Hello,

We sell household appliances under our own brand and have them made under contract. For next year's range we want an entry-level round robot vacuum cleaner that also wets a mop. It is for flats with hard floors and short carpets, many of them with pets. We plan 100,000 a year. It should sell for 179 euros, so it may cost us 58 euros ex works.

It has to pass under furniture, so no more than 85 mm high, and 360 mm across without bristles. Dry weight is 3.5 kg at most. It should hold at least 400 ml of dust and 450 ml of water, and stand level with the water full and the mop plate off. We will print these ratings on the box: 14.4 V, 40 W of motor power, 2,000 Pa at the fan, and two hours per charge at normal suction.

It should sweep to within 10 mm of a wall that its side touches, cross 10 mm door strips, stop at stairs, and notice a chair leg head-on at 5 N or less. Owners must be able to clear hair and change the battery with a screwdriver at most.

Our dock and mop plate already exist. The dock gives 19 V through two sprung contacts under the robot, 84.6 mm apart and 108 mm ahead of its centre. The mop plate has two hollow pegs for 8.6 mm bores, 6 mm deep, 182 mm apart and 51 mm behind the centre. It takes water at four points in a row, 25 mm apart, 90 mm behind the centre, and all four must run.

It must pass EN 60335-2-2, and plastics that enclose the battery must be UL 94 V-0.

The maker is a plastics moulder with hand assembly lines. Its tool room can build slides, but no collapsing cores. Line time is dear, so parts should mostly go in from one side.

Regards,
Product management, floor care

## Design

The hard part is not the suction. It is half a litre of water in a flat, light robot that has to stand on its own wheels. The mop plate takes its water 90 mm behind the centre, so the tank belongs in the tail. I start there.

**Half a litre behind the axle**

I put both drive wheels on the centre line, 205 mm apart, so that the round body can turn on the spot. A third support goes in front or behind. A rear caster would carry the tank directly, but it would stand in the mop's area and roll through the wet. It goes in front, 117 mm ahead of the centre.

Could the tank sit over the dust box instead? 450 ml spread over the box's 162 x 80 mm adds 35 mm to a box that already reaches 73 mm. That makes 108 mm before any lid, against 85 allowed. So they stand one behind the other: battery and electronics in front, roller and dust box in the middle, tank behind.

Now the balance. I allow 520 ml, 104 mm behind the axle: 0.52 x 104 = 54 kg mm backward. I estimate that the rest of the robot holds 30 against it. Even the minimum of 450 ml gives 47, so a smaller tank does not help. Seven steel plates of 3 mm behind the bumper weigh about 310 g and act 134 mm ahead of the axle, which adds 42. That leaves 18 kg mm, or about 5 mm of lever at 3.5 kg. It is thin but positive, and the mass limit has room for it.

**Height and price decide the navigation**

A laser turret would add about 20 mm to a 76 mm body and break the height limit, and it costs more. I use a gyro and wheel encoders. Three downward sensor pairs, one in front and one on each flank, watch for stairs.

The bumper slides 3 mm on two slotted tongues, and its fingers break light barriers after 0.8 mm. Its two springs, at about 0.27 N/mm each and preloaded by 4 mm, need 2 x 0.27 x 4.8 = 2.6 N head-on.

**Two hours from four cells**

Four 18650 cells of 3.5 Ah, about the most that this size holds, store 14.4 x 3.5 = 50 Wh, so two hours allow 25 W on average. The motors' ratings add up to 22 W for the fan, 8 for the roller, 6 for the wheels, 2 for the side brushes and 2 for the pump: 40 W. At that load the pack lasts 76 minutes at most, as the geared motors' 16 W are shaft power and they draw more. The two hours need the fan turned down, and by the ratings even that is not enough: at 70% efficiency, about the best that such small motors reach, the geared ones draw 16 / 0.7 = 23 W, and the pump's 2 W leave the fan next to nothing. Cells of 2.6 Ah would fall further short, with 37 Wh or 19 W, of which the other motors take at least 18. If the motors draw more than 25 W on a floor at normal suction, which has to be measured, the front must make room for more cells. The larger cells cost more and charge longer, and so would more of them.

Brushless drives would save some energy, but at 58 euros only the fan gets one. The five geared motors are brushed.

**Wheels that drop**

A vertical slide for each wheel would need guides beside the tyre and would drag the motor leads along. Instead each gear case swings about its own motor's axis, so the leads hardly move. The arm is 52.6 mm long and swings 25 degrees, which lets the wheel drop 22 mm. A tension spring pulls it down, and a switch reports a hanging wheel.

Three spur stages give 54.5:1. The 3 W motor gives 6 mN m at 4,800 rpm. Times 54.5, less a tenth per mesh, that is 0.24 N m; I rate the wheel at 0.15. On wheels of 35 mm radius the pair then pushes with 8.6 N. Carpet at a tenth of the weight asks 3.4 N.

A 10 mm strip asks more: 16 N on a wheel x 24.5 mm = 0.39 N m, against a peak of 0.7. Torque is there, but a standing start would need a grip of about 1, so the robot must use its run-up or take the strip one wheel at a time. The axle runs in a sintered bush of 8 x 8 mm. The overhung wheel loads it with about 24 N, or 0.4 MPa.

**Roller, side brushes and air**

One roller carries four rubber blades and 116 bristle tufts. Its 8 W motor gives 8 mN m; through 6.1:1 and three meshes that is 0.036 N m, or 1.9 N at the blades. The side brushes turn at 27:1 with 0.03 N m, about 0.5 N at the tip. What carpet really asks of both is to be tested. The controller cuts a jammed motor by its current.

The side brushes' hubs stand 95 mm out and the tufts reach 63 mm, so they sweep to 158 mm beside a body of 160.5.

Air goes from the mouth through a flap into the dust box, then through foam, a pleated filter and a flat duct to the fan. The flap falls shut when the fan stops and keeps the dust in. The box's outlet face leans by 8 degrees, so the box touches its gasket only in the last 7 mm as it goes down.

**Four holes that all run**

Water held by its own surface tension can keep an outlet shut. With plain 3 mm holes, a pump of 150 ml/min makes only about 4 Pa, against roughly 100 that hold the water back. Jets of 1 mm raise the speed to 0.8 m/s and the pressure to over 317 Pa, against 290. So a nozzle plate with four 1 mm jets closes the water manifold. Welding and leak-testing the pair before it goes in keeps leaks off the line.

**What is moulded, and from what**

At 100,000 a year nearly everything is injection-moulded. The chassis is PC-ABS V0, because it forms the battery bay; so is the hatch. Its wells open straight down and its ribs stand straight up, so its mould needs no slides. Gear cases and wheel housings are glass-filled nylon for stiffness. Gears alternate between acetal and nylon, which run well together. Tank and dust box are clear polycarbonate, so that owners see the level. Where a shape would trap a core, I split it and weld: tank and top, duct and lid, manifold and plate, grip and pocket.

The motor pinions are metal injection moulded, which forms teeth and flatted bore in one go. Wheels and side brushes share one pinion, and wheels and roller share one stepped gear. That saves two tools. The balance plates are blanked from galvanised sheet. Foams are die-cut. Motors, fan, pump, cells, filter, glass cover and switches are bought.

**Wires, assembly and service**

The main board lies over the battery with sockets round its edge. Plugs that fit each other do no harm if swapped. The looms for the tail cross the wheel housings, and the leads to the top shell have a loop to spare, so they are plugged in while the shell is held over the open chassis.

Most parts drop into the chassis from above: manifold, sensors, side drives, wheel arms, roller chamber, pump, fan, bumper, weight, board. Six screws from below close the top shell. Battery, hatch, roller, guard and side brushes follow from underneath.

For hair, the guard unlatches by hand, the roller lifts out and the caster pulls out. One screw frees each side brush, and two free the battery hatch.

**Against the brief**

- Height: met, 76.7 mm over the buttons. Width: met, 321 mm.
- Mass: met, 3.0 kg dry.
- Dust and water: about 450 and 500 ml by estimate; to be tested.
- Level with a full tank: to be tested, as the calculation leaves only 5 mm in hand.
- 14.4 V and 40 W: met. 2,000 Pa: met by the fan's rating.
- Two hours: missed by the ratings, as the geared motors and the pump alone take about all of the 25 W allowed at normal suction. The draw on a floor has to be measured, and the number of cells and their place in the front worked out from it.
- Wall: met, 2.5 mm short of a wall that the flank touches.
- Door strips: to be tested. The wheels' torque is enough, but grip is in doubt, and the caster's turret, the guard, the side brushes' hubs and the bulge under the roller's gear case, all 5 to 7.3 mm up, have to slide over the strip on their sloped undersides. If the robot sticks, the tyres need a compound with more grip, or these undersides a gentler slope.
- Stairs: covered ahead and on the flanks; to be tested. Nothing looks behind, so the controller must allow reversing only off the dock, which the manual must tell owners to keep well away from stairs, and over floor that the robot has just crossed forward, as a robot that falls down the stairs can hurt someone. That may leave it stuck more often. Neither the firmware nor the manual is written yet; if they can't rule out a fall in reverse, the tail needs a fourth sensor pair.
- Chair leg: 2.6 N head-on plus friction; to be tested.
- Hair and battery: met, a screwdriver at most.
- Dock and mop plate: met, pads and sockets lie at the given places. All four outlets running: to be tested, as the margin is small.
- V-0: met by material for chassis and hatch; the grade of the bought battery socket is to be confirmed. EN 60335-2-2: to be tested.
- Cost: not costed, so the 58 euros are unproven until parts, tools and line time are priced. The gyro, brushed motors and shared gears serve it.
- Maker: met; there are slides, but no collapsing cores.

Some weak spots stay open. A blow on the flank skews the bumper by 1.2 degrees and pushes that finger only 0.7 mm past its beam, so such a touch is noticed with little in hand. The guard's latches hold by less than 1 mm. The wheel switches act only in the last 2 mm of drop. The tolerances of all three have to be worked out before release; where they use up the margin, the fingers, barbs or switch lugs must reach further.

The model has no room for more cells yet.

design.py (build123d, millimetres) builds the pieces and their assembly, and ends with product, the parts list, where each made piece names the folder of its shop programs. Its other words: bodies: what moves as one, the first standing still; joins: how the copies of a body hold; joints: a tree, each at 0 in the pose drawn; stops: copies that meet at the end of a range; couples: gears, screws, belts and cables; followers: pushed along until they touch; rolls: how it runs on the floor; springs: their two ends; cables: drawn only; order: each copy with the way it comes from, and how far; show: about six seconds of the product at work; along: threaded on before the wire is fixed; yearly: how many are made in a year; spec: the ratings, loads, sizes and flows of such a product; drives: what moves each axis. Part 1 of 4:

FILE: design.py
"""Round robot vacuum and mop. It stands on its wheels, the bumper toward -y; left and right are as seen from below."""
import math
from functools import cache

from build123d import *


SIDES = (-1, 1)


def sin(degrees):
    return math.sin(math.radians(degrees))


def cos(degrees):
    return math.cos(math.radians(degrees))


def tan(degrees):
    return math.tan(math.radians(degrees))


def polar(radius, degrees, about=(0, 0)):
    return about[0] + radius * cos(degrees), about[1] + radius * sin(degrees)


def both(*points):
    """Points of the right side, and their twins on the left."""
    return [(s * x, y) for x, y in points for s in SIDES]


def apex(a, from_a, b, from_b):
    """The point at two distances from a and b, left of the line from a to b."""
    span = math.dist(a, b)
    opening = math.degrees(math.acos((from_a**2 + span**2 - from_b**2) / (2 * from_a * span)))
    return polar(from_a, math.degrees(math.atan2(b[1] - a[1], b[0] - a[0])) + opening, a)


# Mouldings
DRAFT = 0.6
WALL, FLOOR_T, DECK_T, THIN = 3, 3.4, 2.5, 1.8  # shells, floor, top deck, inner housings
BIG_PILOT, BIG_CLEAR, BIG_BOSS = 2.3, 3.2, 6.4  # for ST2.9 screws
SMALL_PILOT, SMALL_CLEAR, SMALL_BOSS = 1.7, 2.4, 5  # for ST2.2 screws
SMALL_RECESS, PILOT_FLARE = 4.6, 0.2  # a deep pilot hole is drafted from a wider mouth
PIN_TIGHT, PIN_FREE, PIN_SPARE = 1.99, 2.1, 0.6  # holes for ISO 2338 pins of 2, and room for the longest pin
LEAD_IN, RUNNING = 0.4, 0.24  # chamfer of seats and shaft ends; play of a moulded journal, which leaves nylon room to swell
AXLE_D, KNURL_RISE = 3, 0.03  # the hinge pins and the caster's axle
MOTOR_SEAT = 1.4  # wall under the head of an M2.5 x 4 screw; a motor takes 3 of thread at most

# Body
BODY_R, FRONT_R, HEIGHT = 159.5, 150.5, 76
BELLY, LEDGE, SEAM = 10, 16.5, 27.5  # heights of belly, front ledge and the shells' seam
FLOOR, DECK = BELLY + FLOOR_T, HEIGHT - DECK_T
FLAT_R, FLAT_Y, BEVEL = 131.5, 1.5, 28
GAP_AT, GAP_ANGLE = (135, -1.8), 27  # the slanted end of the rear shell
CURB_TOP, FRONT_TOP = 35, 66
CASE_SCREWS = both((67, -117.5), (142.5, 11), (79.5, 113))
TOWER_BORE, TOWER_SEAT, TOWER_TOP = 6.8, 60, 62
SOCKETS, SOCKET_D, SOCKET_BORE, SOCKET_TOP = both((91, 51)), 12, 8.6, 16  # for the mop plate's pegs
DIMPLES = [(x, 54) for x in (-11, 0, 11)]
OUTLET_Y, OUTLET_PITCH, OUTLET_D = 90, 25, 3
JET_D, NOZZLE_T = 1, 1.2  # throttles in the nozzle plate, which share the water evenly
OUTLETS = [((k - 1.5) * OUTLET_PITCH, OUTLET_Y) for k in range(4)]
SPEAKER, SPEAKER_SEAT, SPEAKER_D = (119, 55), 19.6, 20
SPEAKER_HOLES = [SPEAKER, *(polar(4.3, 20 + 72 * k, SPEAKER) for k in range(5))]

# Battery, hatch and charging pads
HATCH, HATCH_TOP = (-49, 49, -92.5, -47.5), 12
HATCH_SCREWS, HATCH_SEAT, HATCH_BOSS = both((43, -54.3)), 11.9, 13.2
HATCH_TABS = (-26, 26)
BAY, BAY_TOP = (-35.7, 37.2, -90.2, -50.2), 51.2  # three foam cushions take up a pack of up to 71 x 38.2 x 38.2
CUSHION_T, BAY_LEAN = 3, 0.45  # the bay's walls lean in by their draft
PLUG_BAY, PLUG_BAY_TOP, PACK_PLUG = (-45.5, -33, -88, -60), 24, (-41.3, -74)  # the pack's connector, just under the hatch
PACK_PLUG_W, PACK_PLUG_L, PACK_PITCH = 5.4, 11.4, 3.5
CELL_D, PACK_L = 18.6, 70  # four 18650 cells in shrink sleeve
PADS, PAD_L, PAD_W, PAD_T = both((42.3, -108.3)), 21, 17.5, 0.4
PAD_SEAT, PAD_TAB, PAD_FOLD, PAD_RELIEF = 10.6, 5, 3, 0.6

# Caster
CASTER, CASTER_WELL_R, CASTER_ROOF, CASTER_BOSS_TOP = (0, -116.9), 23.4, 32.5, 43
TRAIL, CASTER_R, CASTER_W, TURRET_R, TURRET_FOOT = 9.4, 12.5, 23, 22.6, 5.5
CASTER_PIN_L = 32
STEM_D, STEM_FOOT, STEM_COLLAR, STEM_TOP = 4, 24.5, 31.5, 45.5

# Bumper
BUMPER_R, BUMPER_FOOT, BUMPER_TRAVEL, BUMPER_END = 160.5, 16.2, 3, -8
LIP_R, LIP_SLOPE, FLANGE_H = 147, 8, 5.4
LIP_SEAT, LIP_SEAT_R, LIP_SEAT_Y, LIP_PAD = 70.35, 156.5, -22, (147.6, 153.2, -12.3, -9.3)  # flat seats at the lip's ends, and the pads under them
STRIP_R, STRIP_T, STRIP_SEAT, BEAD_W, BEAD_H = 149.5, 3, 15.1, 1.3, 0.6
STRIP_SCREWS = both(*(polar(156.6, a - 90) for a in (13, 34.6, 60, 84.2)))
WINDOW_Z, WINDOW_W, WINDOW_LAP, WINDOW_T, WINDOW_FLARE = (37, 50), 44, 2.5, 1.5, 18
TONGUE_X, TONGUE_Z, TONGUE_POST_Y, TONGUE_POST_D = 36, 34, -135.5, 5.4
BARRIER_Y, BARRIER_W, BARRIER_FOOT, BARRIER_EAR, TRIP_GAP = -121, 6, 26, 10, 0.8  # the finger meets the beam after TRIP_GAP
RETURN_X, RETURN_Z, RETURN_SEATS, RETURN_D, RETURN_WIRE = 50, 31.5, (-147.5, -131.5), 6, 0.4
CLIFF_ANGLES, CLIFF_R, CLIFF_L, CLIFF_W = (0, -75, 75), 146.2, 25, 7
CLIFF_NOTCH_L, CLIFF_NOTCH_R, CLIFF_SCREW = 38, 156, 17.5
BAFFLE_T, FIN_Y, FIN_TOP = 1.4, (-5.2, 10), 44  # the black wall between each cliff pair; in front it rises between the dock receivers
BOARD_T = 1.6

# Balance weight, as robots with a tank in the tail have it. 520 ml, 104 behind the axle, turn the robot back with 54 kg mm;
# the dry robot holds 30 against that, and these plates 42.
WEIGHT_X, WEIGHT_Y, WEIGHT_R, WEIGHT_CORNER = 56, (-125, -134, -155), 130, 2
WEIGHT_FOOT, WEIGHT_T, WEIGHT_PLATES, WEIGHT_SCREWS, WEIGHT_HOLE = 47, 3, 7, both((26, -137)), 3.4

# Gears: module, teeth of the driver, teeth of the driven
SHIFT, BACKLASH = 0.35, 0.08  # in modules; each pinion is shifted out, and its mate in
WHEEL_STAGES = ((0.5, 12, 48), (0.6, 11, 45), (0.8, 12, 40))
SIDE_STAGES = ((0.5, 12, 54), (0.5, 10, 60))
ROLLER_STAGES = ((0.6, 11, 45), (0.8, 12, 28), (0.8, 28, 18))
GEAR_W, LAST_W, GEAR_GAP = 3, 4.6, 0.5
PINION_W, SHAFT_FLAT = 3.5, 0.3


def centres(stage):
    return stage[0] * (stage[1] + stage[2]) / 2


def ratio(stages):
    return math.prod(driven / driver for _, driver, driven in stages)


# Drive wheels. A gear case's own x runs from the motor to the axle, its z outboard.
TRACK, AXLE_Y, WHEEL_R, TYRE_W = 205, 0.5, 35, 16
RIM_R, TREAD, TREAD_BLOCKS, TREAD_ROUND, CROWN = 29, 1.1, 28, 100, 2
RIM_KEYS, KEY_W, KEY_RISE, TYRE_STRETCH = 12, 3, 1.2, 0.3
WHEEL_SHAFTS = [sum(centres(s) for s in WHEEL_STAGES[:k]) for k in range(4)]
ARM = WHEEL_SHAFTS[-1]
PIVOT_Y, DROP = AXLE_Y - ARM, 25
CASE_X, CASE_FLOOR, CASE_RIM, CASE_COVER = 111.3, 1.7, 15.9, 1.8
NOSE_R, WAIST, HUB_R = 14.5, (40, 16.7), 18.8
CASE_POSTS = ((-8.6, 0), (41.5, 16.2), (41.5, -16.2))
PLANES = [2.2 + k * (GEAR_W + GEAR_GAP) for k in range(3)]  # undersides of the three stages
SLEEVE_L, SLEEVE_D, JOURNAL_D, STUB_D, STUB_END = 20, 28.2, 27, 8, 22.3
AXLE_SQUARE, AXLE_END, AXLE_BUSH = 5.5, -11.3, -5
HORN_W, HORN_T, HORN_EYE = 7, 3, 31.5
BUSH_FLANGE = 2
TRIP, TRIP_D, TRIP_L = (-8, 24.3), 3.2, 4  # a lug on the horn, which presses the drop switch in the last 2 mm of the wheel's drop
SPRING_X, SPRING_POST_Y, SPRING_D, SPRING_WIRE = CASE_X + CASE_RIM - HORN_T / 2, 16, 7, 0.8
WELL_IN, WELL_MID, WELL_OUT, WELL_MOUTH, WELL_REAR = 93.5, 113, 131.5, -43, 39.5
CURB, HOOD_ROOF = 2.25, 56.3
HOOD_SCREWS = ((116, -72.5), (137.5, -10), (122, 27))
DROP_SWITCH, DROP_PINS, SWITCH_T = (116.2, -41.4), 6.5, 5.8
WHEEL_MOTOR = dict(d=24.4, length=30.8, boss=6.2, boss_h=1.5, shaft=2, shaft_l=6, screws=17, thread=2.5)  # size 370

# Side brushes. A gear case's own x runs from the brush to the motor.
BRUSH, BRUSH_R, BRUSH_ARM, BRUSH_HUB_D, BRUSH_ANGLE, BRUSH_DROOP = (95, -86.5), 63, 37, 25, 43, 15
TUFT_BEND = 3.2  # a free tuft reaches 3.5 below the floor, which bends it up
BRUSH_APEX, BRUSH_FOOT, BRUSH_SEAT, BRUSH_SOCKET, BRUSH_TOP, BRUSH_SQUARE = 14.3, 6.5, 8.3, 10.3, 15, 4.8
DISH_FLAT_R, DISH_BLEND, DISH_TOP, DISH_STEP_R = 26.5, 21, 15.5, 17.5
SIDE_SHAFTS = (centres(SIDE_STAGES[1]) + centres(SIDE_STAGES[0]), centres(SIDE_STAGES[1]), 0)
SIDE_FOOT, SIDE_FLOOR, SIDE_EAR, SIDE_RIM, SIDE_ROOF, SIDE_TOP = 19.7, 21.2, 24.7, 26.5, 29.9, 31.5
SIDE_PLANES, SIDE_EARS, SIDE_JOURNAL, SIDE_STUB, SIDE_NOSE, SIDE_PIN_FOOT = (26.2, 21.7), ((27, -19.5), (27, 19.5)), 7, 4.2, 10.4, DISH_TOP + WALL
SIDE_MOTOR = dict(d=32, length=19.5, boss=6.2, boss_h=1.4, shaft=2, shaft_l=6, screws=17, thread=2.5)  # size 500

# Roller, its chamber and its guard. The gear case's own x points forward from the roller, its y up.
ROLLER_X, ROLLER_Y, ROLLER_Z = 0.5, -16.5, 19
ROLLER_R, BRISTLE_R = 19.4, 19.8  # blades and bristles are drawn free; the floor bends them by 0.4 and 0.8
CORE_D, CORE_L, BLADE_L, TWIST, ROLLER_ANGLE, TUFT_PITCH = 17, 138, 134, 34, 32, 4.2
TUFT_D, HOOPS, HOOP_W, HOOP_DEPTH = 1.7, [(k - 2.5) * 5 * TUFT_PITCH for k in range(6)], 1.6, 0.8
PEG, CAP_X, CAP_W, CAP_FLANGE, CAP_FLANGE_T = 4.2, (70.2, 77.8), 14, 18, 1.6
GUARD, GUARD_FOOT, GUARD_T, GUARD_FLAT = (-77.5, 84, -45, 17.7), 5, 2, (-16, 6.5)
MOUTH, RIB_X = (-70, 72.3, -38.7, 1), 23.5
GUARD_SCREWS, GUARD_SEAT, CLAMP_Z = [(x, 9.7) for x in (-62, 0, 62)], 8.3, 9.8
LATCH_X, HOOK_X, CATCH_Z = 44.5, 68, FLOOR + 0.1
HOOK_REACH, BARB_REACH = 2, 1.1  # how far the guard's hooks and barbs stand out from its rim, over the chassis floor
SCRAPER_T = 1.2
TROUGH_R = 11.7
CHAMBER_X, CHAMBER_FOOT, CHAMBER_R, SLOPE = (-77.9, 84.3), 16.5, 21, 40
CHAMBER_SCREWS = ((-58, -51), (58, -51), (-84, 14), (87.5, -3))
THROAT = (-34, 35, -3, 10)
THROAT_LAND = (THROAT[0] - 5.5, THROAT[1] + 5.5, THROAT[2] - 6, THROAT[2] + 2)  # the slope runs on under the gasket's front edge
ROLLER_MOTOR_AT, IDLER_AT = (18.5, 37), polar(centres(ROLLER_STAGES[2]), 100)
ROLLER_SHAFTS = (ROLLER_MOTOR_AT, apex(IDLER_AT, centres(ROLLER_STAGES[1]), ROLLER_MOTOR_AT, centres(ROLLER_STAGES[0])), IDLER_AT, (0, 0))
DRIVE_RADII, DRIVE_POSTS = (12.6, 15.8, 13.6, 10), ((9.8, 8.5), (-11.8, 4.8), (12.5, 49.5))
DRIVE_WALL, DRIVE_RIM, DRIVE_PAD, DRIVE_PLANES, DRIVE_BUSH, DRIVE_STUB, DRIVE_PIN_FEET = 1.4, 10, 0.8, (1.65, 5.15), -4.6, 4.7, (-0.6, 1.4)
STUB_BEARING, STUB_BOSS = (DRIVE_RIM - 1.4, DRIVE_RIM + 3), 7.4  # the roller gear's outer bearing reaches into a recess of the gear
IDLER_SLOT = 0.15  # the cover's seat for the idler's pin is a slot, this much longer each way, for the cover's shrinkage
ROLLER_MOTOR = dict(d=27.7, length=37.8, boss=10, boss_h=2, shaft=2.3, shaft_l=7, screws=16, thread=2.5)  # size 385
ROLLER_MOTOR_TURN = 103  # its screws stand across the mesh

# Dust box, fan and water
BOX, BOX_CORNER, BOX_WALL, BOX_RIM, BOX_TOP, BOX_LAP = (-76, 86, -17, 63.5), 6, 1.5, 58, 73.2, 2
BOX_GATE, GATE_ROOM = (sum(BOX[:2]) / 2, 36), 0.8  # the box's sprue; its stub lies in a recess of the chassis
BOX_FACE = CHAMBER_R + THIN + 2.8  # from the roller's axis to the box's sloped face
BOX_CATCH_Y, BOX_CATCH_Z, EAR_W, EAR_FOOT, EAR_FLARE = 9, 47, 14, 40, 2.5
FILTER, FILTER_Z = (-70, 0, 21, 56), (48, 51, 60)
PORT, SEAL_W = (23, 53, 61, 67.5), 3  # y and z of the clean-air port, and the width of its gasket
SEAL_X, SEAL_GAP, SEAL_LEAN = BOX[0] - 1.3, 2, 8  # the port's faces lean, so the box clears the gasket until its last 7 mm
FILTER_TAB = (sum(FILTER[:2]) / 2, sum(FILTER[2:]) / 2)
FLAP_Y, FLAP_L, FLAP_W, FLAP_BAR, FLAP_NECK, FLAP_OPEN = -7.5, 25, 74, 3, 2.6, 45
FAN, FAN_R, FAN_Z, IMPELLER_D, FAN_EYE = (-101.5, 76), 29, (41, 55), 48, 22
FAN_SCREWS, FAN_POST_TOP, FAN_MOUTH = (polar(32.5, 80, FAN), polar(32.5, 192, FAN), (-120, 42.5)), 39, (-134, 47, 62)
DUCT_Z, DUCT_X, DUCT_W, DUCT_WALL = (56.35, 69.5), -81, 9.8, 1.5
VENT_Y, VENT_Z = (33, 63), (41, 45, 49, 53, 57)
TANK_X, TANK_Y, TANK_R, TANK_FOOT, TANK_WALL = 69, 64.5, 149, 16.5, 1.5
TANK_CORE_DRAFT = 1  # the tank's deep walls shrink onto the core
WELL_TOP, FILLER, FILLER_D = 71, (-35, 95), 18
NIPPLE, PUMP, PUMP_PORTS, PUMP_EARS, PUMP_Z = (55, 78), (88, 84), 12, 16, 32
MANIFOLD_TOP, MANIFOLD_PEGS, HOSE_NIPPLE = 16.2, ((-45, OUTLET_Y), (68, 84)), 4.5
MANIFOLD_SCREWS, MANIFOLD_EAR = ((78, 71.8), (78, 96.2)), MANIFOLD_TOP + 2
VALVE_D, VALVE_H, VALVE_LIP, VALVE_BORE, BALL_D = 9, 3.6, 0.8, 3.5, 6
VALVE_SEAT = TANK_FOOT + VALVE_H + VALVE_LIP
NIPPLE_TOP, NIPPLE_BORE, CAGE_ROOF = VALVE_SEAT + 1.5, 2.3, 33.5
VALVE_SPRING_D, VALVE_WIRE = 4.5, 0.3

# Top, controls and main board
LID_X, LID_R, LID_T, PAN = 90, 154, 2.6, 71.2
COVER_R, COVER_Y, COVER_FOOT, GLASS_ROOM = 140, -35, HEIGHT - 3, 1.1
TAPES, TAPE_T = [(0, -115), *both((70, -52))], 0.5
HINGE_Y, HINGE_Z, KNUCKLE_X, LID_OPEN = -22, 71.7, (34, 48, 62, 76), 105
KNUCKLE_R = HEIGHT - HINGE_Z
HINGE_PIN_L = KNUCKLE_X[3] - KNUCKLE_X[0]
MAGNETS, MAGNET_D, MAGNET_T, MAGNET_Z, MAGNET_GAP = both((81, 101.5)), 8, 2, 72.6, 0.2  # two pairs keep the lid shut with 15 N
SCOOP_W, SCOOP_R, SCOOP_Z = 32, 152.4, 69  # room for a fingertip under the lid's edge
NICHE_X, NICHE_Y, NICHE_Z, ROCKER_Y, JACK_Y, PANEL_Z = 146, (22, 56), (54, 71.5), 31.5, 47, 62.5
BUTTONS, BUTTON_D, BUTTON_FLANGE, KEY_H = both((13, -85)), 15, 19.4, 9.5
BUTTON_FOOT, BUTTON_TOP = COVER_FOOT - 2, HEIGHT + 0.7  # the flange stays 0.8 under the glass
BOARD, BOARD_Z, BOARD_CORNER = (-62, 62, -114, -52), 57.5, 7
BOARD_SCREWS = both((30, -69.5), (15, -105))
BOARD_TOP = BOARD_Z + BOARD_T
PLUG_Z = BOARD_TOP + 2.5
# Side-entry sockets: the way they face, their place along that edge, poles, pitch. Plugs that fit each other do no harm if swapped:
# MR30 (3.5) the battery; XH (2.5) the two 19 V inputs, and on four poles the roller; PH (2) small motors, fan and barriers; ZH (1.5) signals.
PLUGS = {
    "battery": (-90, -28, 3, 3.5), "pads": (-90, 0, 2, 2.5), "front sensor": (-90, 28, 7, 1.5), "left barrier": (-90, -41, 3, 2), "right barrier": (-90, 41, 3, 2),
    "roller": (90, -24, 4, 2.5), "pump": (90, 18, 2, 2), "jack": (90, 30, 2, 2.5), "rocker": (90, 44, 2, 1.5), "fan": (180, -58, 4, 2), "speaker": (0, -58, 2, 1.5),
    **{
        f"{side} {name}": (way, *size) for side, way in (("left", 180), ("right", 0))
        for name, *size in (("sensor", -70.3, 6, 1.5), ("wheel", -84.6, 6, 2), ("drop", -95.9, 2, 1.5), ("brush", -103.2, 2, 2))
    },
}
HOOD_Z, HOOD_SEAT = (66.4, 67.5, 70.2), BOARD_TOP + 3.2  # the board's cover: its rim, ceiling and top


# ---------------------------------------------------------------- sketches and features
def rect(x0, x1, y0, y1, r=0, grow=0):
    with BuildSketch() as outline:
        with Locations(((x0 + x1) / 2, (y0 + y1) / 2)):
            size = abs(x1 - x0) + 2 * grow, abs(y1 - y0) + 2 * grow
            RectangleRounded(*size, r + grow) if r else Rectangle(*size)
    return outline.sketch


def discs(d, *points):
    with BuildSketch() as outline:
        with Locations(*(points or [(0, 0)])):
            Circle(d / 2)
    return outline.sketch


def ring(outer, inner, *points):
    return discs(outer, *points) - discs(inner, *points)


def poly(*points, r=0, grow=0):
    clockwise = sum((b[0] - a[0]) * (b[1] + a[1]) for a, b in zip(points, points[1:] + points[:1])) > 0
    with BuildSketch() as outline:
        Polygon(*(points[::-1] if clockwise else points), align=None)
        if grow:
            offset(amount=grow, kind=Kind.INTERSECTION)
        if r:
            fillet(outline.vertices(), r)
    return outline.sketch


def link(a, ra, b, rb):
    """Two circles and the tangents between them."""
    way = math.degrees(math.atan2(b[1] - a[1], b[0] - a[0]))
    side = math.degrees(math.acos((ra - rb) / math.dist(a, b)))
    with BuildSketch() as outline:
        with BuildLine():
            ThreePointArc(polar(ra, way + side, a), polar(ra, way + 180, a), polar(ra, way - side, a))
            Line(polar(ra, way - side, a), polar(rb, way - side, b))
            ThreePointArc(polar(rb, way - side, b), polar(rb, way, b), polar(rb, way + side, b))
            Line(polar(rb, way + side, b), polar(ra, way + side, a))
        make_face()
    return outline.sketch


def teeth(module, count, shift):
    """Involute teeth of 20 degrees, the first on +x."""
    pitch = module * count / 2
    base, tip, root = pitch * cos(20), pitch + module * (1 + shift), pitch - module * (1.25 - shift)
    involute = lambda r: math.tan(a := math.acos(min(base / r, 1))) - a
    half = lambda r: math.degrees((math.pi / 2 + 2 * shift * tan(20) - BACKLASH) / count + involute(pitch) - involute(r))
    foot, step = max(base, root), 360 / count
    flank = (foot, (foot + tip) / 2, tip)
    edges = []
    for k in range(count):
        rise, fall = ([polar(r, k * step + s * half(r)) for r in flank] for s in SIDES)
        gap = [polar(root, a) for a in (k * step + half(foot), (k + 0.5) * step, (k + 1) * step - half(foot))]
        edges += [Edge.make_three_point_arc(*rise), Edge.make_line(rise[2], fall[2]), Edge.make_three_point_arc(*fall[::-1])]
        if foot - root > 0.05:
            edges += [Edge.make_line(fall[0], gap[0]), Edge.make_three_point_arc(*gap), Edge.make_line(gap[2], polar(foot, (k + 1) * step - half(foot)))]
        else:
            edges.append(Edge.make_three_point_arc(fall[0], gap[1], polar(foot, (k + 1) * step - half(foot))))
    return Sketch([Face(Wire(edges))])


def prism(sketch, z0, z1, draft=DRAFT, on=Plane.XY):
    """The sketch extruded from z0 to z1, narrowing toward z1 by the draft."""
    base, way, solids = on.offset(z0), on.z_dir * math.copysign(1, z1 - z0), []
    for face in sketch.faces():
        solid = Solid.extrude(base * face, way * abs(z1 - z0))
        walls = [f for f in solid.faces() if abs(f.normal_at().dot(way)) < 0.5]
        solids.append(solid.draft(walls, Plane(base.origin, z_dir=way), draft) if draft else solid)
    return Part(solids)


def spun(profile, at=(0, 0), arc=360, start=0):
    """A profile of (radius, z) revolved about an upright axis."""
    solid = Solid.revolve(Plane.XZ * profile.face(), arc, Axis.Z)
    return Part([Pos(*at) * Rot(0, 0, start) * solid])


def pad(sketch, z0, z1, draft=DRAFT, on=Plane.XY):
    add(prism(sketch, z0, z1, draft, on))


def pocket(sketch, mouth, floor, draft=DRAFT, on=Plane.XY):
    cut(prism(sketch, mouth, floor, draft, on))


def cut(*tools):
    add([solid for tool in tools for solid in tool.solids()], mode=Mode.SUBTRACT)


def join(*shapes):
    add([solid for shape in shapes for solid in shape.solids()])


def holes(d, points, z0, z1, on=Plane.XY):
    pocket(discs(d, *points), z0, z1, 0, on)


def lead_in(outline, mouth, way):
    """A chamfer in the mouth of a seat; the outline is LEAD_IN wider than the seat all round."""
    pocket(outline, mouth, mouth + way * LEAD_IN, 45)


def spigot(sketch, z0, z1, draft=0):
    """A shaft whose end at z1 is chamfered."""
    neck = z1 - math.copysign(LEAD_IN, z1 - z0)
    shaft = prism(sketch, z0, neck, draft)
    end = shaft.faces().sort_by(Axis.Z)[-1 if z1 > z0 else 0]
    join(shaft, prism(Sketch([Pos(0, 0, -neck) * end]), neck, z1, 35))


def sided(shape):
    """A shape of the right side, and its mirror image."""
    return [shape, shape.mirror(Plane.YZ)]


ALONG_X = Plane.YZ  # sketches of (y, z), extruded along x
ALONG_Y = Plane.XZ  # sketches of (x, z), extruded toward the front
FAR = 220


# ---------------------------------------------------------------- chassis
def behind_gap(shift=0):
    """What lies behind the slanted gaps between bumper and rear shell."""
    x, y = GAP_AT[0], GAP_AT[1] + shift / cos(GAP_ANGLE)
    rim = y + (FAR - x) * tan(GAP_ANGLE)
    return poly((-FAR, rim), (-x, y), (x, y), (FAR, rim), (FAR, FAR), (-FAR, FAR))


def belly_cone(inset):
    corner = FLAT_R - inset * tan(BEVEL / 2)
    top = BELLY + inset + (FAR - corner) * tan(BEVEL)
    return spun(poly((0, BELLY + inset), (corner, BELLY + inset), (FAR, top), (FAR, 90), (0, 90)), (0, FLAT_Y), start=90)


@cache
def tub(inset):
    """The chassis as a solid, up to the seam; with an inset, the room in it."""
    plan = discs(2 * (FRONT_R - inset)) + (discs(2 * (BODY_R - inset)) & behind_gap(inset))
    ledge = prism(rect(-180, 180, -180, 60) - behind_gap(-inset), SEAM + 5, LEDGE + inset)
    dish = rect(0, DISH_FLAT_R, 0, DISH_TOP + inset) + (discs(2 * (DISH_BLEND + inset), (DISH_FLAT_R, DISH_TOP - DISH_BLEND)) & rect(DISH_FLAT_R, 60, 0, 40))
    with BuildPart() as body:
        pad(plan, SEAM + inset, BELLY - 1)
        add(belly_cone(inset * FLOOR_T / WALL) + ledge, mode=Mode.INTERSECT)
        if not inset:
            pad(discs(2 * DISH_STEP_R, *both(BRUSH)), LEDGE + 1, DISH_TOP - 1, 5)
        add([spun(dish, at) for at in both(BRUSH)], mode=Mode.SUBTRACT)
    return body.part


def wheel_well(grow=0):
    front = PIVOT_Y - NOSE_R - 0.15
    corners = (WELL_IN, front), (WELL_OUT - 1.5, front), (WELL_OUT, front + 3.5), (WELL_OUT, 8), (WELL_OUT - 3, 20.3), (WELL_MID, 20.3), (WELL_MID, WELL_REAR), (WELL_IN, WELL_REAR)
    return poly(*corners, r=1.5, grow=grow)


def pivot_seats():
    """Bearings of the wheel arm, half in the chassis and half in the housing."""
    at = (PIVOT_Y, WHEEL_R)
    return [prism(discs(JOURNAL_D + 0.2, at), WELL_IN - 4, WELL_IN + 1, 0, ALONG_X), prism(discs(STUB_D + 0.2, at), WELL_OUT - 1, WELL_OUT + 2.5, 0, ALONG_X)]


def at_cliffs(sketch):
    """A sketch about a cliff window's middle, its y inward, laid at all three windows."""
    return Sketch([Rot(0, 0, a) * Pos(0, -CLIFF_R) * f for a in CLIFF_ANGLES for f in sketch.faces()])


def mirrored(sketch):
    """A sketch, and its copy turned half round."""
    return Sketch([Rot(0, 0, turn) * f for turn in (0, 180) for f in sketch.faces()])


def cliff_shaft(grow=0):
    """One of a cliff sensor's two light shafts."""
    return rect(BAFFLE_T / 2, CLIFF_L / 2 + 0.3, -CLIFF_W / 2 - 0.3, CLIFF_W / 2 + 0.3, 0.9, grow)


def cliff_ear(grow=0):
    return rect(CLIFF_L / 2 - 0.5, CLIFF_L / 2 + 1.8, -1.5, 1.5, grow=grow)


def tank_outline(grow=0):
    with BuildSketch() as outline:
        add(rect(-TANK_X, TANK_X, TANK_Y, FAR, grow=grow) & discs(2 * (TANK_R + grow)))
        fillet(outline.vertices(), 5 + grow)
    return outline.sketch


def bin_well(grow=0):
    """Where dust box and tank stand."""
    return rect(*BOX, BOX_CORNER, grow - 0.25) + rect(-TANK_X, TANK_X, 50, FAR, grow=grow)


def side_frame(s):
    return Pos(s * BRUSH[0], BRUSH[1]) * Rot(0, 0, 90 + 90 * s)


SIDE_SCREWS = both(*((BRUSH[0] - x, BRUSH[1] + y) for x, y in SIDE_EARS))
PUMP_SCREWS = [(PUMP[0], PUMP[1] + s * PUMP_EARS) for s in SIDES]
TONGUE_POSTS = both((TONGUE_X, TONGUE_POST_Y))
BARRIER_SCREWS = both((TONGUE_X + BARRIER_EAR, BARRIER_Y))
CLIFF_SCREWS = both((CLIFF_SCREW, 0))


def chassis_hollows(grow=0):
    """The wells and bores that open downward."""
    deep = lambda top: (BELLY - 1, top + grow)
    return [
        prism(rect(*BAY, 1, grow), *deep(BAY_TOP)),
        prism(rect(*PLUG_BAY, 1, grow), *deep(PLUG_BAY_TOP)),
        prism(rect(*HATCH, 2.5, 0.2 + grow), *deep(HATCH_TOP)),
        prism(discs(7.2 + 2 * grow, *HATCH_SCREWS), *deep(HATCH_BOSS)),
        prism(discs(2 * (CASTER_WELL_R + grow), CASTER), *deep(CASTER_ROOF)),
        prism(discs(TOWER_BORE + 2 * grow, *CASE_SCREWS), *deep(TOWER_SEAT)),
        prism(discs(SOCKET_BORE + 2 * grow, *SOCKETS), *deep(SOCKET_TOP)),
        prism(rect(*GUARD, 3, 0.3 + grow), *deep(CHAMBER_FOOT - 2)),
    ]


def guard_pockets():
    """Gaps in the curb round the guard, where its hooks and latches reach over the floor."""
    return Sketch([f for s in SIDES for gap in (rect(s * HOOK_X - 5, s * HOOK_X + 5, GUARD[2] - 2.6, GUARD[2] + 2.5), rect(s * LATCH_X - 12, s * LATCH_X + 12, GUARD[3] - 1, GUARD[3] + 3)) for f in gap.faces()])


def plug_outline(grow=0):
    return rect(-PACK_PLUG_W / 2, PACK_PLUG_W / 2, -PACK_PLUG_L / 2, PACK_PLUG_L / 2, grow=grow)


def hatch_slots():
    return Sketch([rect(x - 4, x + 4, BAY[2] - 3, BAY[2] + 2.5).face() for x in HATCH_TABS])


def trough(radius, x0, x1):
    return prism(discs(2 * radius, (ROLLER_Y, ROLLER_Z)), x0, x1, 0, ALONG_X)


def drive_gap():
    """Where the roller's gear case stands beside the guard."""
    return rect(-WELL_IN + CURB + 0.1, GUARD[0] + 1, ROLLER_Y - 15, ROLLER_Y + 18)


def barrier_notch():
    """A seat of (y, z) for a light barrier's free end, with a lead-in."""
    half = BARRIER_W / 2 + 0.1
    flank = [(half, BARRIER_FOOT), (half, BARRIER_FOOT + 1.5), (half + 1, BARRIER_FOOT + 2.5)]
    return poly(*[(BARRIER_Y + y, z) for y, z in flank], *[(BARRIER_Y - y, z) for y, z in flank[::-1]])


def chassis_ribs():
    """Walls and bosses that stand on the floor."""
    root = BELLY + 1
    well_wall = (bin_well(2.6) - bin_well() - Pos(-0.35, 0) * rect(*BOX, BOX_CORNER, -0.25)) & rect(-FAR, FAR, 33, FAR) & discs(2 * TANK_R + WALL)
    beside_towers = prism(rect(-FAR, FAR, CASE_SCREWS[-1][1] - 8, CASE_SCREWS[-1][1] + 8), WELL_TOP + 1, SEAM + 8)
    rear_wall = ring(2 * (TANK_R + 0.3 + WALL), 2 * (TANK_R + 0.3)) & rect(-FAR, FAR, 22, FAR)
    webs = (rect(99, 101, WELL_REAR + 1, FAR) + rect(TANK_X + 1, FAR, 99, 101) + rect(100, FAR, 81, 83)) & discs(2 * TANK_R + WALL)
    return_seat = rect(RETURN_X - 5.3, RETURN_X + 5.3, -145, RETURN_SEATS[1] + 2) - rect(RETURN_X - 3.2, RETURN_X + 3.2, -150, RETURN_SEATS[1])
    seat, back = RETURN_SEATS[1] + 0.4, WEIGHT_Y[0]
    spring_ramp = poly((seat, root), (back, root), (back - 0.4, WEIGHT_FOOT), (back - 1.8, WEIGHT_FOOT), (seat, CURB_TOP))
    guide = poly((BOX[1] - 0.42, root), (BOX[1] + 1.5, root), (BOX[1] + 1.5, WELL_TOP - 3), (BOX[1] + 1, WELL_TOP - 3), (BOX[1] + 0.07, BOX_RIM))
    saddle = prism(rect(TONGUE_X - 5.3, TONGUE_X - 3.3, BARRIER_Y - 5, BARRIER_Y + 5), root, BARRIER_FOOT + 2)
    weight_x, weight_y = WEIGHT_SCREWS[1]
    bosses = (  # places, diameter, top
        (CASE_SCREWS, TOWER_BORE + 4.6, TOWER_TOP), (SOCKETS, SOCKET_BORE + 4.4, SOCKET_TOP + 2), (HATCH_SCREWS, 10, HATCH_BOSS + 2), (HATCH_SCREWS, SMALL_BOSS, 21),
        (both(*HOOD_SCREWS), BIG_BOSS + 0.4, CURB_TOP), (SIDE_SCREWS, BIG_BOSS, SIDE_EAR), (CHAMBER_SCREWS, SMALL_BOSS + 0.4, CHAMBER_FOOT), (FAN_SCREWS, BIG_BOSS + 0.4, FAN_POST_TOP),
        (PUMP_SCREWS, BIG_BOSS + 0.4, PUMP_Z), (BARRIER_SCREWS, SMALL_BOSS, BARRIER_FOOT), (TONGUE_POSTS, BIG_BOSS + 0.4, TONGUE_Z - 1.7),
        (MANIFOLD_SCREWS, SMALL_BOSS, MANIFOLD_TOP), (WEIGHT_SCREWS, BIG_BOSS + 0.4, WEIGHT_FOOT),
    )
    with BuildPart() as ribs:
        join(
            *sided(prism(wheel_well(CURB), root, CURB_TOP) - prism(wheel_well(0.25), CURB_TOP + 1, root - 1)),
            prism(well_wall - rect(0, FAR, NIPPLE[1] - 4.5, OUTLET_Y + 4.5), root, WELL_TOP) - prism(rect(-FAR, -TANK_X - 1.5, 0, BOX[3] + 4.5), WELL_TOP + 1, FAN_POST_TOP) - beside_towers,
            prism(rear_wall, root, WELL_TOP) - prism(rect(-FAR, -88, 0, FAR), WELL_TOP + 1, FAN_POST_TOP - 1.5) - prism(rect(0, FAR, 0, NICHE_Y[1] + 5), WELL_TOP + 1, NICHE_Z[0] - 4),
            *sided(prism(webs, root, SEAM - 0.5)),
            spun(poly((SPEAKER_D / 2 - 1.3, root), (SPEAKER_D / 2 + 2, root), (SPEAKER_D / 2 + 1.8, SPEAKER_SEAT + 2.5), (SPEAKER_D / 2 + 0.1, SPEAKER_SEAT + 2.5), (SPEAKER_D / 2 + 0.1, SPEAKER_SEAT), (SPEAKER_D / 2 - 1.2, SPEAKER_SEAT)), SPEAKER),
        )
        join(
            prism(rect(*HATCH, 2.5, 2), root, HATCH_TOP + 2.3),
            prism(rect(*BAY, 1, 2.4), root, BAY_TOP + DECK_T),
            prism(rect(*PLUG_BAY, 1, 2), root, PLUG_BAY_TOP + 2),
            prism(discs(2 * CASTER_WELL_R + 4.4, CASTER), root, CURB_TOP),
            prism(rect(*GUARD, 3, 2.3), root, CHAMBER_FOOT),
            prism(rect(-TANK_X - 1, TANK_X + 1, BOX[3] - 0.25, TANK_Y + 0.25), root, TANK_FOOT + 4),
            prism(Sketch([rect(-60, 60, y, y + 1.8).face() for y in (69, 97, 106, 115, 124)]), root, TANK_FOOT),  # the tank stands on these
            prism(guide, -35, -39, 0, ALONG_Y) & prism(rect(0, FAR, 35, 39), root, WELL_TOP),  # it leads the dust box in, and holds it against its outlet gasket
            *sided(prism(spring_ramp, 0, FAR, 0, ALONG_X) & prism(rect(RETURN_X - 1.2, RETURN_X + 1.2, -FAR, 0), root, WEIGHT_FOOT)),  # it leads a bumper spring to its seat, and props the weight
            *sided(prism(rect(weight_x - 1, weight_x + 1, weight_y, weight_y + 9), root, WEIGHT_FOOT)),
            *sided(prism(rect(WELL_OUT - 11, WELL_OUT + 1, WELL_MOUTH - 4, WELL_MOUTH + 1), root, 17.5)),  # the arm's lower stop
            *[web for x, y in HOOD_SCREWS for web in sided(prism(rect(x - 5, x, y - 2.5, y + 2.5) if x > WELL_OUT else rect(x - 2.5, x + 2.5, y, y - math.copysign(5, y)), root, CURB_TOP))],
            prism(rect(-11, 11, BAY[2] - 5, BAY[2] - 1), root, CURB_TOP),
            *sided(prism(return_seat & discs(2 * FRONT_R - 3), root, CURB_TOP)),
            *sided(prism(rect(TONGUE_X - 4, TONGUE_X + BARRIER_EAR, BARRIER_Y - 0.9, BARRIER_Y + 0.9), root, BARRIER_FOOT)),
            *sided(saddle - prism(barrier_notch(), 0, FAR, 0, ALONG_X)),  # it keeps a light barrier from turning about its screw
            *sided(prism(rect(TONGUE_X - 5, TONGUE_X + 5, TONGUE_POST_Y - 1, TONGUE_POST_Y + 1), root, TONGUE_Z - 1.7)),
            prism(at_cliffs(rect(-CLIFF_SCREW - 2.6, CLIFF_SCREW + 2.6, -2.6, 2.6, 2.5)), root, CURB_TOP),
            *sided(prism(rect(WELL_OUT + 1, WELL_OUT + 4.5, PIVOT_Y - 4.5, PIVOT_Y + 11), root, CURB_TOP)),  # behind the arm's outer pivot
            *[prism(discs(d, *points), root, top) for points, d, top in bosses],
        )
        add(tub(WALL / 2) + prism(discs(2 * BODY_R - 4), SEAM, HEIGHT, 0), mode=Mode.INTERSECT)
    return ribs.part


def pad_slots():
    edge, half = PAD_L / 2, PAD_TAB / 2 + 0.2
    return Sketch([rect(x + s * (edge - 2 * PAD_T), x + s * (edge + PAD_T), y - half, y + half).face() for x, y in PADS for s in SIDES])


@cache
def make_chassis():
    cliff = -CLIFF_L / 2, CLIFF_L / 2, -CLIFF_W / 2, CLIFF_W / 2, 0.6
    lean = math.degrees(math.asin((WAIST[1] - NOSE_R) / WAIST[0])) + DROP
    ramp = Pos(PIVOT_Y, WHEEL_R) * Rot(0, 0, -lean) * rect(0, 24, -NOSE_R, 0)
    bores = (  # places, diameter, from, to
        (SOCKETS, SOCKET_D, BELLY, BELLY + 0.8), (DIMPLES, 4.5, BELLY, BELLY + 1.2), (OUTLETS, OUTLET_D, BELLY, FLOOR), (SPEAKER_HOLES, 1.6, BELLY, SPEAKER_SEAT),
        (both(BRUSH), SIDE_NOSE + 0.2, BELLY, SIDE_FOOT), ([CASTER], STEM_D + 0.1, CASTER_ROOF, CASTER_BOSS_TOP), (CASE_SCREWS, BIG_CLEAR, TOWER_SEAT, TOWER_TOP),
        (HATCH_SCREWS, SMALL_PILOT, HATCH_BOSS, 19.6), (both(*HOOD_SCREWS[:2]), BIG_PILOT, CURB_TOP, 19), (both(HOOD_SCREWS[2]), BIG_PILOT, CURB_TOP, FLOOR - 0.6), (SIDE_SCREWS, BIG_PILOT, SIDE_EAR, 17.5),
        (CHAMBER_SCREWS, SMALL_PILOT, CHAMBER_FOOT, 11.2), (FAN_SCREWS, BIG_PILOT, FAN_POST_TOP, 23), (PUMP_SCREWS, BIG_PILOT, PUMP_Z, 14),
        (BARRIER_SCREWS, SMALL_PILOT, BARRIER_FOOT, 14), (TONGUE_POSTS, BIG_PILOT, TONGUE_Z + 2, 18),
        (BOARD_SCREWS[:2], BIG_PILOT, BOARD_Z, BAY_TOP + 1), (BOARD_SCREWS[2:], BIG_PILOT, BOARD_Z, CURB_TOP),
        (MANIFOLD_SCREWS, SMALL_PILOT, MANIFOLD_TOP, 11.1), (WEIGHT_SCREWS, BIG_PILOT, WEIGHT_FOOT, 26), ([BOX_GATE], 8, FLOOR, FLOOR - GATE_ROOM),
    )
    with BuildPart() as chassis:
        add(tub(0))
        cut(tub(WALL))
        # a lip inside the top shell, and the front wall, lowered where sensors look out and the bumper reaches in
        pad(ring(2 * BODY_R - 3.2, 2 * (BODY_R - WALL) - 1) & behind_gap(4.5), SEAM - 2.3, SEAM + 2, 0)
        pad(ring(2 * FRONT_R, 2 * (FRONT_R - WALL)) - behind_gap(-0.3), SEAM, FRONT_TOP)
        cut(
            prism(rect(-RETURN_X - 7, RETURN_X + 7, -FAR, -100), FRONT_TOP + 1, CURB_TOP - 0.2),
            *sided(prism(poly(polar(120, -30), polar(180, -30), polar(180, -5), polar(120, -5)), FRONT_TOP + 1, CURB_TOP - 0.2)),
            *sided(prism(rect(TONGUE_X - 6.3, TONGUE_X + 6.3, -FAR, -139), CURB_TOP, TONGUE_Z - 1.7)),
        )
        # two pads that carry the bumper's ends by its lip
        join(*sided(prism(rect(*LIP_PAD), SEAM, LIP_SEAT)))
        # holders of the cliff windows, with lugs that stop the bumper
        join(
            prism(at_cliffs(rect(*cliff, 1.9)), SEAM, LEDGE), prism(at_cliffs(rect(*cliff, 1.9)), SEAM, CURB_TOP),
            prism(at_cliffs(rect(-9.2, -7.8, -8, -5) + rect(7.8, 9.2, -8, -5)), SEAM, SEAM - 3, 0),
        )
        join(chassis_ribs(), trough(TROUGH_R, -WELL_IN + 0.2, GUARD[0] - 0.3) & prism(rect(-FAR, FAR, -FAR, FAR), 0, FLOOR - 1, 0))
        # wheel wells, cliff windows and the wells that open downward
        cut(
            *sided(prism(wheel_well(0.25), CURB_TOP + 1, BELLY - 1) & prism(rect(0, FAR, WELL_MOUTH - 0.25, FAR), CURB_TOP + 1, BELLY - 1)),
            *sided(prism(ramp, WELL_MID, WELL_OUT - 0.1, 0, ALONG_X)), *[seat for right in pivot_seats() for seat in sided(right)],
            prism(at_cliffs(mirrored(cliff_shaft())), CURB_TOP, BELLY), prism(at_cliffs(mirrored(cliff_ear(0.2))), CURB_TOP + 1, CURB_TOP - 1.5, 0),
            *sided(prism(rect(RETURN_X - 3.6, RETURN_X + 3.6, -FAR, -137), CURB_TOP + 1, RETURN_Z - 3.3)),
            *chassis_hollows(),
        )
        cut(
            prism(rect(GUARD[0] - 0.2, GUARD[1] + 0.2, ROLLER_Y - CHAMBER_R, GUARD[3] + 0.2, 3), CHAMBER_FOOT - 3, CHAMBER_FOOT + 1),
            prism(guard_pockets(), CHAMBER_FOOT + 1, FLOOR), prism(drive_gap(), CHAMBER_FOOT + 1, FLOOR), trough(TROUGH_R - 1.5, -WELL_IN + CURB + 0.1, GUARD[0] + 1),
            prism(hatch_slots(), BAY_TOP + WALL + 1, HATCH_TOP + 2.3), prism(pad_slots(), BELLY, FLOOR, 0),
            prism(Pos(*PACK_PLUG) * plug_outline(0.1), PLUG_BAY_TOP - 1, PLUG_BAY_TOP + 3, 0), prism(nozzle_outline(0.2), FLOOR, FLOOR - NOZZLE_T, 0),
            *[prism(Pos(*at) * rect(-PAD_L / 2, PAD_L / 2, -PAD_W / 2, PAD_W / 2, 1, 3.2), BELLY, PAD_SEAT, 20) for at in PADS],
        )
        join(
            *[spun(poly((0, SOCKET_TOP - 3.5), (1.2, SOCKET_TOP - 3.3), (2.1, SOCKET_TOP - 2.3), (2.3, SOCKET_TOP + 1), (0, SOCKET_TOP + 1)), at) for at in SOCKETS],
            prism(discs(TONGUE_POST_D, *TONGUE_POSTS), TONGUE_Z - 1.7, TONGUE_Z + 1.7, 0), prism(discs(9, CASTER), CURB_TOP, CASTER_BOSS_TOP),
            prism(discs(BIG_BOSS, *BOARD_SCREWS[:2]), BAY_TOP + 1, BOARD_Z), prism(discs(BIG_BOSS + 0.4, *BOARD_SCREWS[2:]), CURB_TOP - 1, BOARD_Z),
            cliff_at(0) * prism(rect(-BAFFLE_T / 2, BAFFLE_T / 2, *FIN_Y), CURB_TOP, FIN_TOP),
        )
        for end, way in ((CASTER_ROOF, 1), (CASTER_BOSS_TOP, -1)):  # ramps that close the stem's ring
            pocket(discs(STEM_D + 0.5, CASTER), end, end + 0.3 * way, 45)
        pocket(at_cliffs(discs(SMALL_PILOT + PILOT_FLARE, *CLIFF_SCREWS)), CURB_TOP, 20)
        cut(*[prism(discs(d + PILOT_FLARE, *points), z0, z1) if d in (BIG_PILOT, SMALL_PILOT) else prism(discs(d, *points), z0, z1, 0) for points, d, z0, z1 in bores])
    return chassis.part


def make_battery_hatch():
    with BuildPart() as hatch:
        pad(rect(*HATCH, 2.5), HATCH_TOP, BELLY, 3)
        pad(discs(6.8, *HATCH_SCREWS), HATCH_TOP, HATCH_BOSS, 0)
        holes(SMALL_RECESS, HATCH_SCREWS, BELLY, HATCH_SEAT)
        holes(SMALL_CLEAR, HATCH_SCREWS, BELLY, HATCH_BOSS)
        # tabs that hook over the chassis
        tab = poly((BAY[2] + 0.3, HATCH_TOP), (BAY[2] + 1.9, HATCH_TOP), (BAY[2] + 1.8, 16.3), (BAY[2] - 1.3, 16.2), (BAY[2] - 1.3, 15.2), (BAY[2] + 0.3, 14.5))
        for x in HATCH_TABS:
            pad(tab, x - 3, x + 3, 0, ALONG_X)
    return hatch.part


WEIGHT_OUTLINE = [
    (WEIGHT_X, WEIGHT_Y[0], WEIGHT_CORNER), (-WEIGHT_X, WEIGHT_Y[0], WEIGHT_CORNER), (-WEIGHT_X, WEIGHT_Y[1], WEIGHT_CORNER), (0, WEIGHT_Y[2], WEIGHT_R), (WEIGHT_X, WEIGHT_Y[1], WEIGHT_CORNER),
]


def make_weight_plate():
    with BuildPart() as plate:
        with BuildSketch() as outline:
            add(poly(*[(x, y) for x, y, _ in WEIGHT_OUTLINE]))
            for x, y, radius in WEIGHT_OUTLINE:
                fillet(outline.vertices().sort_by_distance((x, y, 0))[0], radius)
        extrude(amount=WEIGHT_T)
        holes(WEIGHT_HOLE, WEIGHT_SCREWS, 0, WEIGHT_T)
    return plate.part


def charging_pad(folded):
    """Its face is on z = 0; two tabs go up through the floor and are folded over it."""
    t, edge, top = PAD_T, PAD_L / 2, FLOOR - PAD_SEAT + PAD_T
    bend = lambda x, z, way: ring(4 * t, 2 * t, (x, z)) & rect(x, x + 3 * t, z, z + way * 3 * t)
    knee = edge - 2 * t
    tab = bend(knee, 2 * t, -1) + rect(edge - t, edge, 2 * t, top - t if folded else top - t + 0.75 * math.pi * t + PAD_FOLD)
    if folded:
        tab += bend(knee, top - t, 1) + rect(knee - PAD_FOLD, knee, top, top + t)
    with BuildPart() as plate:
        pad(rect(-edge, edge, -PAD_W / 2, PAD_W / 2, 2), 0, t, 0)
        cut(*sided(prism(rect(knee, edge + 1, -PAD_TAB / 2 - PAD_RELIEF, PAD_TAB / 2 + PAD_RELIEF), 0, t, 0)))
        for s in SIDES:  # reliefs beside the bend
            cut(*sided(prism(rect(knee - PAD_RELIEF, edge, s * PAD_TAB / 2, s * (PAD_TAB / 2 + PAD_RELIEF)), 0, t, 0)))
        add(sided(prism(tab, -PAD_TAB / 2, PAD_TAB / 2, 0, ALONG_Y)))
    return plate.part


def make_charging_pad():
    return charging_pad(folded=True)


# ---------------------------------------------------------------- caster
def barrel(grow=0):
    """The caster roller's outline, about z."""
    half, bulge = CASTER_W / 2, 21
    return spun(discs(2 * (bulge + grow), (CASTER_R - bulge, 0)) & rect(0, 30, -half - grow, half + grow))


def turret_pocket(grow):
    """The room for the roller, open downward."""
    half, bulge = CASTER_W / 2 + grow, 21
    lens = discs(2 * (bulge + grow), (0, TRAIL + CASTER_R - bulge)) & discs(2 * (bulge + grow), (0, TRAIL - CASTER_R + bulge)) & rect(-half, half, -30, 30)
    dome = (Pos(0, TRAIL, CASTER_R) * Rot(0, 90, 0) * barrel(grow)) & prism(rect(-30, 30, -30, 30), CASTER_R, 40, 0)
    return (dome + prism(lens, CASTER_R, 0, -1)) & prism(rect(-half - 0.2, half + 0.2, -40, 40), -1, 40, 1)


def turret_body(inset):
    dome = spun(poly((0, TURRET_FOOT + inset), (16.3, TURRET_FOOT + inset), (22, 8.5 + inset), (34, 12.5 + inset), (34, 40), (0, 40)), (0, TRAIL))
    return prism(discs(2 * (TURRET_R - inset)), STEM_COLLAR - 3 + inset, 0) & dome

def make_caster_turret():
    top = STEM_COLLAR - 3
    with BuildPart() as turret:
        add(turret_body(0))
        cut(turret_body(THIN))
        add(turret_pocket(2.3) & turret_body(THIN / 2))
        add(prism(rect(-15.5, 15.5, TRAIL - 2.9, TRAIL + 2.9), TURRET_FOOT + 1, CASTER_R + 3.2))  # bearings of the axle
        pad(discs(8.6), 19, STEM_COLLAR)
        cut(turret_pocket(0.7), prism(rect(-12.45, 12.45, 16, 30), TURRET_FOOT, 18.2, 1))
        pocket(rect(-14.6, 14.6, TRAIL - 1.4, TRAIL + 1.4), TURRET_FOOT, CASTER_R - 3.2, 1)
        holes(STEM_D - 0.08, [(0, 0)], STEM_COLLAR, STEM_FOOT - 0.2)
        holes(AXLE_D, [(TRAIL, CASTER_R)], -16, 16, ALONG_X)
        cut(*sided(prism(discs(3.4, (TRAIL, CASTER_R)), 16, 25, 0, ALONG_X)))
    return turret.part


def make_caster_roller():
    """One of two hollow halves, welded at the crown."""
    with BuildPart() as roller:
        add(barrel() & prism(discs(40), 0, CASTER_W, 0))
        cut(barrel(-2.4) - prism(discs(7.6), CASTER_W / 2, -1))
        pocket(discs(3.42), 0, CASTER_W / 2 + 0.1)
    return roller.part


def knurled_pin(length, knurl):
    """The profile of a pin that slides through its holes, until its knurled end bites into the last."""
    shank, crest = AXLE_D / 2 - KNURL_RISE, AXLE_D / 2 + KNURL_RISE
    return [(0, 0), (shank - 0.3, 0), (shank, 0.4), (shank, length - knurl), (crest, length - knurl + 0.3), (crest, length), (0, length)]


CASTER_PIN, HINGE_PIN = knurled_pin(CASTER_PIN_L, 3.3), knurled_pin(HINGE_PIN_L, 7)


def make_caster_axle():
    with BuildPart() as axle:
        add(spun(poly(*CASTER_PIN)))
    return axle.part


CLIP_Z, CLIP_GROOVE, CLIP_WIRE = CASTER_BOSS_TOP + 0.1, 3.2, 0.4


def make_caster_stem():
    """Its knurled foot is pressed into the turret, and its collar takes the weight. A wire ring in its groove lets it be pulled out for cleaning."""
    r = STEM_D / 2
    with BuildPart() as stem:
        add(spun(poly((0, STEM_FOOT), (r - 0.3, STEM_FOOT), (r, STEM_FOOT + 0.3), (r, STEM_COLLAR), (3.5, STEM_COLLAR), (3.5, CASTER_ROOF), (r, CASTER_ROOF), (r, STEM_TOP - 0.3), (r - 0.3, STEM_TOP), (0, STEM_TOP))))
        pocket(ring(6, CLIP_GROOVE), CLIP_Z, CLIP_Z + CLIP_WIRE + 0.1, 0)
    return stem.part


# ---------------------------------------------------------------- bumper and sensors
def bumper_plan():
    """All that lies ahead of the bumper's two ends."""
    return rect(-FAR, FAR, -FAR, 30) - behind_gap(BUMPER_END)


def lip_height(radius):
    return DECK - 0.2 - (radius - LIP_R) * tan(LIP_SLOPE)


def bumper_solid(inset):
    """The bumper's outside as a full round; with an inset, the room in it."""
    r = BUMPER_R - inset
    with BuildSketch() as profile:
        add(poly((0, BUMPER_FOOT - inset), (r, BUMPER_FOOT - inset), (r, lip_height(r) - inset), (LIP_R - 5, lip_height(LIP_R - 5) - inset), (0, lip_height(LIP_R - 5) - inset)))
        fillet(profile.vertices().group_by(Axis.X)[-1].sort_by(Axis.Y)[-1], 4 - inset)
    return spun(profile.sketch, start=90)


def window_plan(grow=0):
    """Its ends flare, so that the side windows draw along x."""
    half, inner, outer = WINDOW_W / 2 + grow, BUMPER_R - 10, BUMPER_R + 5
    wide = half + (outer - inner) * tan(WINDOW_FLARE)
    return poly((-half, -inner), (half, -inner), (wide, -outer), (-wide, -outer))


def pane(lap, outer):
    """What lies on the ledge round the front window."""
    return prism(window_plan(lap) & ring(2 * outer, 2 * (BUMPER_R - WINDOW_T)), WINDOW_Z[0] - lap, WINDOW_Z[1] + lap, 0)


def cliff_notches(grow=0):
    depth = CLIFF_NOTCH_R - CLIFF_R
    return at_cliffs(rect(-CLIFF_NOTCH_L / 2, CLIFF_NOTCH_L / 2, -depth, 15, 5, grow)) & discs(2 * (CLIFF_NOTCH_R + grow))


def tongue_slots():
    r = TONGUE_POST_D / 2 + 0.1
    return Sketch([link((x, y - 0.1), r, (x, y - BUMPER_TRAVEL + 0.1), r).face() for x, y in TONGUE_POSTS])


@cache
def make_bumper():
    inner = BUMPER_R - WALL
    with BuildPart() as bumper:
        add(bumper_solid(0))
        cut(bumper_solid(WALL))
        holes(2 * LIP_R, [(0, 0)], 60, HEIGHT)
        add(spun(poly((154, BUMPER_FOOT), (inner + 1, BUMPER_FOOT), (inner + 1, BUMPER_FOOT + FLANGE_H + 0.2), (154, BUMPER_FOOT + FLANGE_H - 0.4)), start=90))  # flange for the strip's screws
        pocket(cliff_notches(), BUMPER_FOOT - 1, BUMPER_FOOT + FLANGE_H + 1)
        add(prism(bumper_plan(), 0, HEIGHT, 0), mode=Mode.INTERSECT)
        for a in CLIFF_ANGLES:  # a window before each sensor board
            cut(Rot(0, 0, a) * prism(window_plan(), *WINDOW_Z, 0), Rot(0, 0, a) * pane(WINDOW_LAP, BUMPER_R + 1))
        seat = poly((LIP_SEAT_Y, 60), (LIP_SEAT_Y + 30, 60), (LIP_SEAT_Y + 30, LIP_SEAT + 30 * tan(DRAFT)), (LIP_SEAT_Y, LIP_SEAT))
        cut(prism(seat, -FAR, FAR, 0, ALONG_X) & prism(discs(2 * LIP_SEAT_R), 0, HEIGHT, 0))  # the ends slide on these flats without climbing
        for x, _ in TONGUE_POSTS:  # slotted tongues, whose fingers break the light barriers
            add(prism(rect(x - 5.8, x + 5.8, TONGUE_Z - 1.7, TONGUE_Z + 1.7), BUMPER_R, -TONGUE_POST_Y - 6, DRAFT, ALONG_Y) & bumper_solid(1))
            pad(rect(x - 0.9, x + 0.9, TONGUE_Z - 1.3, TONGUE_Z + 1.3), -TONGUE_POST_Y - 6, -BARRIER_Y + TRIP_GAP, DRAFT, ALONG_Y)
        pocket(tongue_slots(), TONGUE_Z - 3, TONGUE_Z + 3, 0)
        for s in SIDES:  # seats of the return springs
            add(prism(discs(RETURN_D + 0.6, (s * RETURN_X, RETURN_Z)), BUMPER_R, -RETURN_SEATS[0], DRAFT, ALONG_Y) & bumper_solid(1))
            pad(discs(RETURN_D - 1.6, (s * RETURN_X, RETURN_Z)), -RETURN_SEATS[0], -RETURN_SEATS[0] - 3, 5, ALONG_Y)
        holes(SMALL_PILOT, STRIP_SCREWS, BUMPER_FOOT, BUMPER_FOOT + FLANGE_H + 1)
    return bumper.part


def make_bumper_window():
    """A smoked pane that the infrared sensors look through. It is welded on its ledge, and a knock presses it home."""
    with BuildPart() as window:
        add(pane(WINDOW_LAP - 0.15, BUMPER_R))
    return window.part


def strip_opening(grow=0):
    return discs(2 * (STRIP_R + grow)) + cliff_notches(grow) + discs(2 * (DISH_STEP_R + 6 + grow), *both(BRUSH))


def make_bumper_strip():
    foot = BUMPER_FOOT - STRIP_T
    with BuildPart() as strip:
        add(spun(poly((STRIP_R - 1, foot), (BUMPER_R - 1.2, foot), (BUMPER_R, foot + 1.2), (BUMPER_R, BUMPER_FOOT), (STRIP_R - 1, BUMPER_FOOT)), start=90))
        pad(strip_opening(BEAD_W), foot, foot - BEAD_H, 0)  # a bead along the inner edge
        pocket(strip_opening(), foot - 1, BUMPER_FOOT + 1)
        add(prism(bumper_plan(), 0, HEIGHT, 0), mode=Mode.INTERSECT)
        holes(SMALL_RECESS, STRIP_SCREWS, foot, STRIP_SEAT)
        holes(SMALL_CLEAR, STRIP_SCREWS, foot, BUMPER_FOOT)
    return strip.part


def coil(outer, wire, length):
    with BuildPart() as spring:
        pad(ring(outer, outer - 2 * wire), 0, length, 0)
    return spring.part


RETURN_L = RETURN_SEATS[1] - RETURN_SEATS[0]
SPRING_L = SPRING_POST_Y - PIVOT_Y - HORN_W / 2


def make_bumper_spring():
    return coil(RETURN_D, RETURN_WIRE, RETURN_L)


def make_wheel_spring():
    return coil(SPRING_D, SPRING_WIRE, SPRING_L)


def make_cliff_window():
    """A cup that passes infrared. Emitter and receiver each have their own, and the chassis' black wall stands between them, from the board to below the panes."""
    foot = LEDGE + 0.4
    with BuildPart() as window:
        pad(cliff_shaft(-0.15), CURB_TOP, foot)
        pad(cliff_ear(), CURB_TOP, CURB_TOP - 1.5, 0)
        pocket(rect(BAFFLE_T / 2, CLIFF_L / 2 + 0.3, -CLIFF_W / 2 - 0.3, CLIFF_W / 2 + 0.3, grow=-1.3), CURB_TOP, foot + 1.2)
    return window.part


# The side boards bulge round their plug. The front board is slotted for the fin, and its plug stands behind the weight
SIDE_SENSOR_PLUG, FRONT_SENSOR_PLUG = (0, 2.6), (12.5, 24.7)
SENSOR_EDGE = [(20.2, 2.3), (20.2, -3.5), (14, -7.3)]
SENSOR_OUTLINE = [*[(-x, y) for x, y in SENSOR_EDGE], *SENSOR_EDGE[::-1], (15, 2.9), (5.5, 6), (-5.5, 6), (-15, 2.9)]
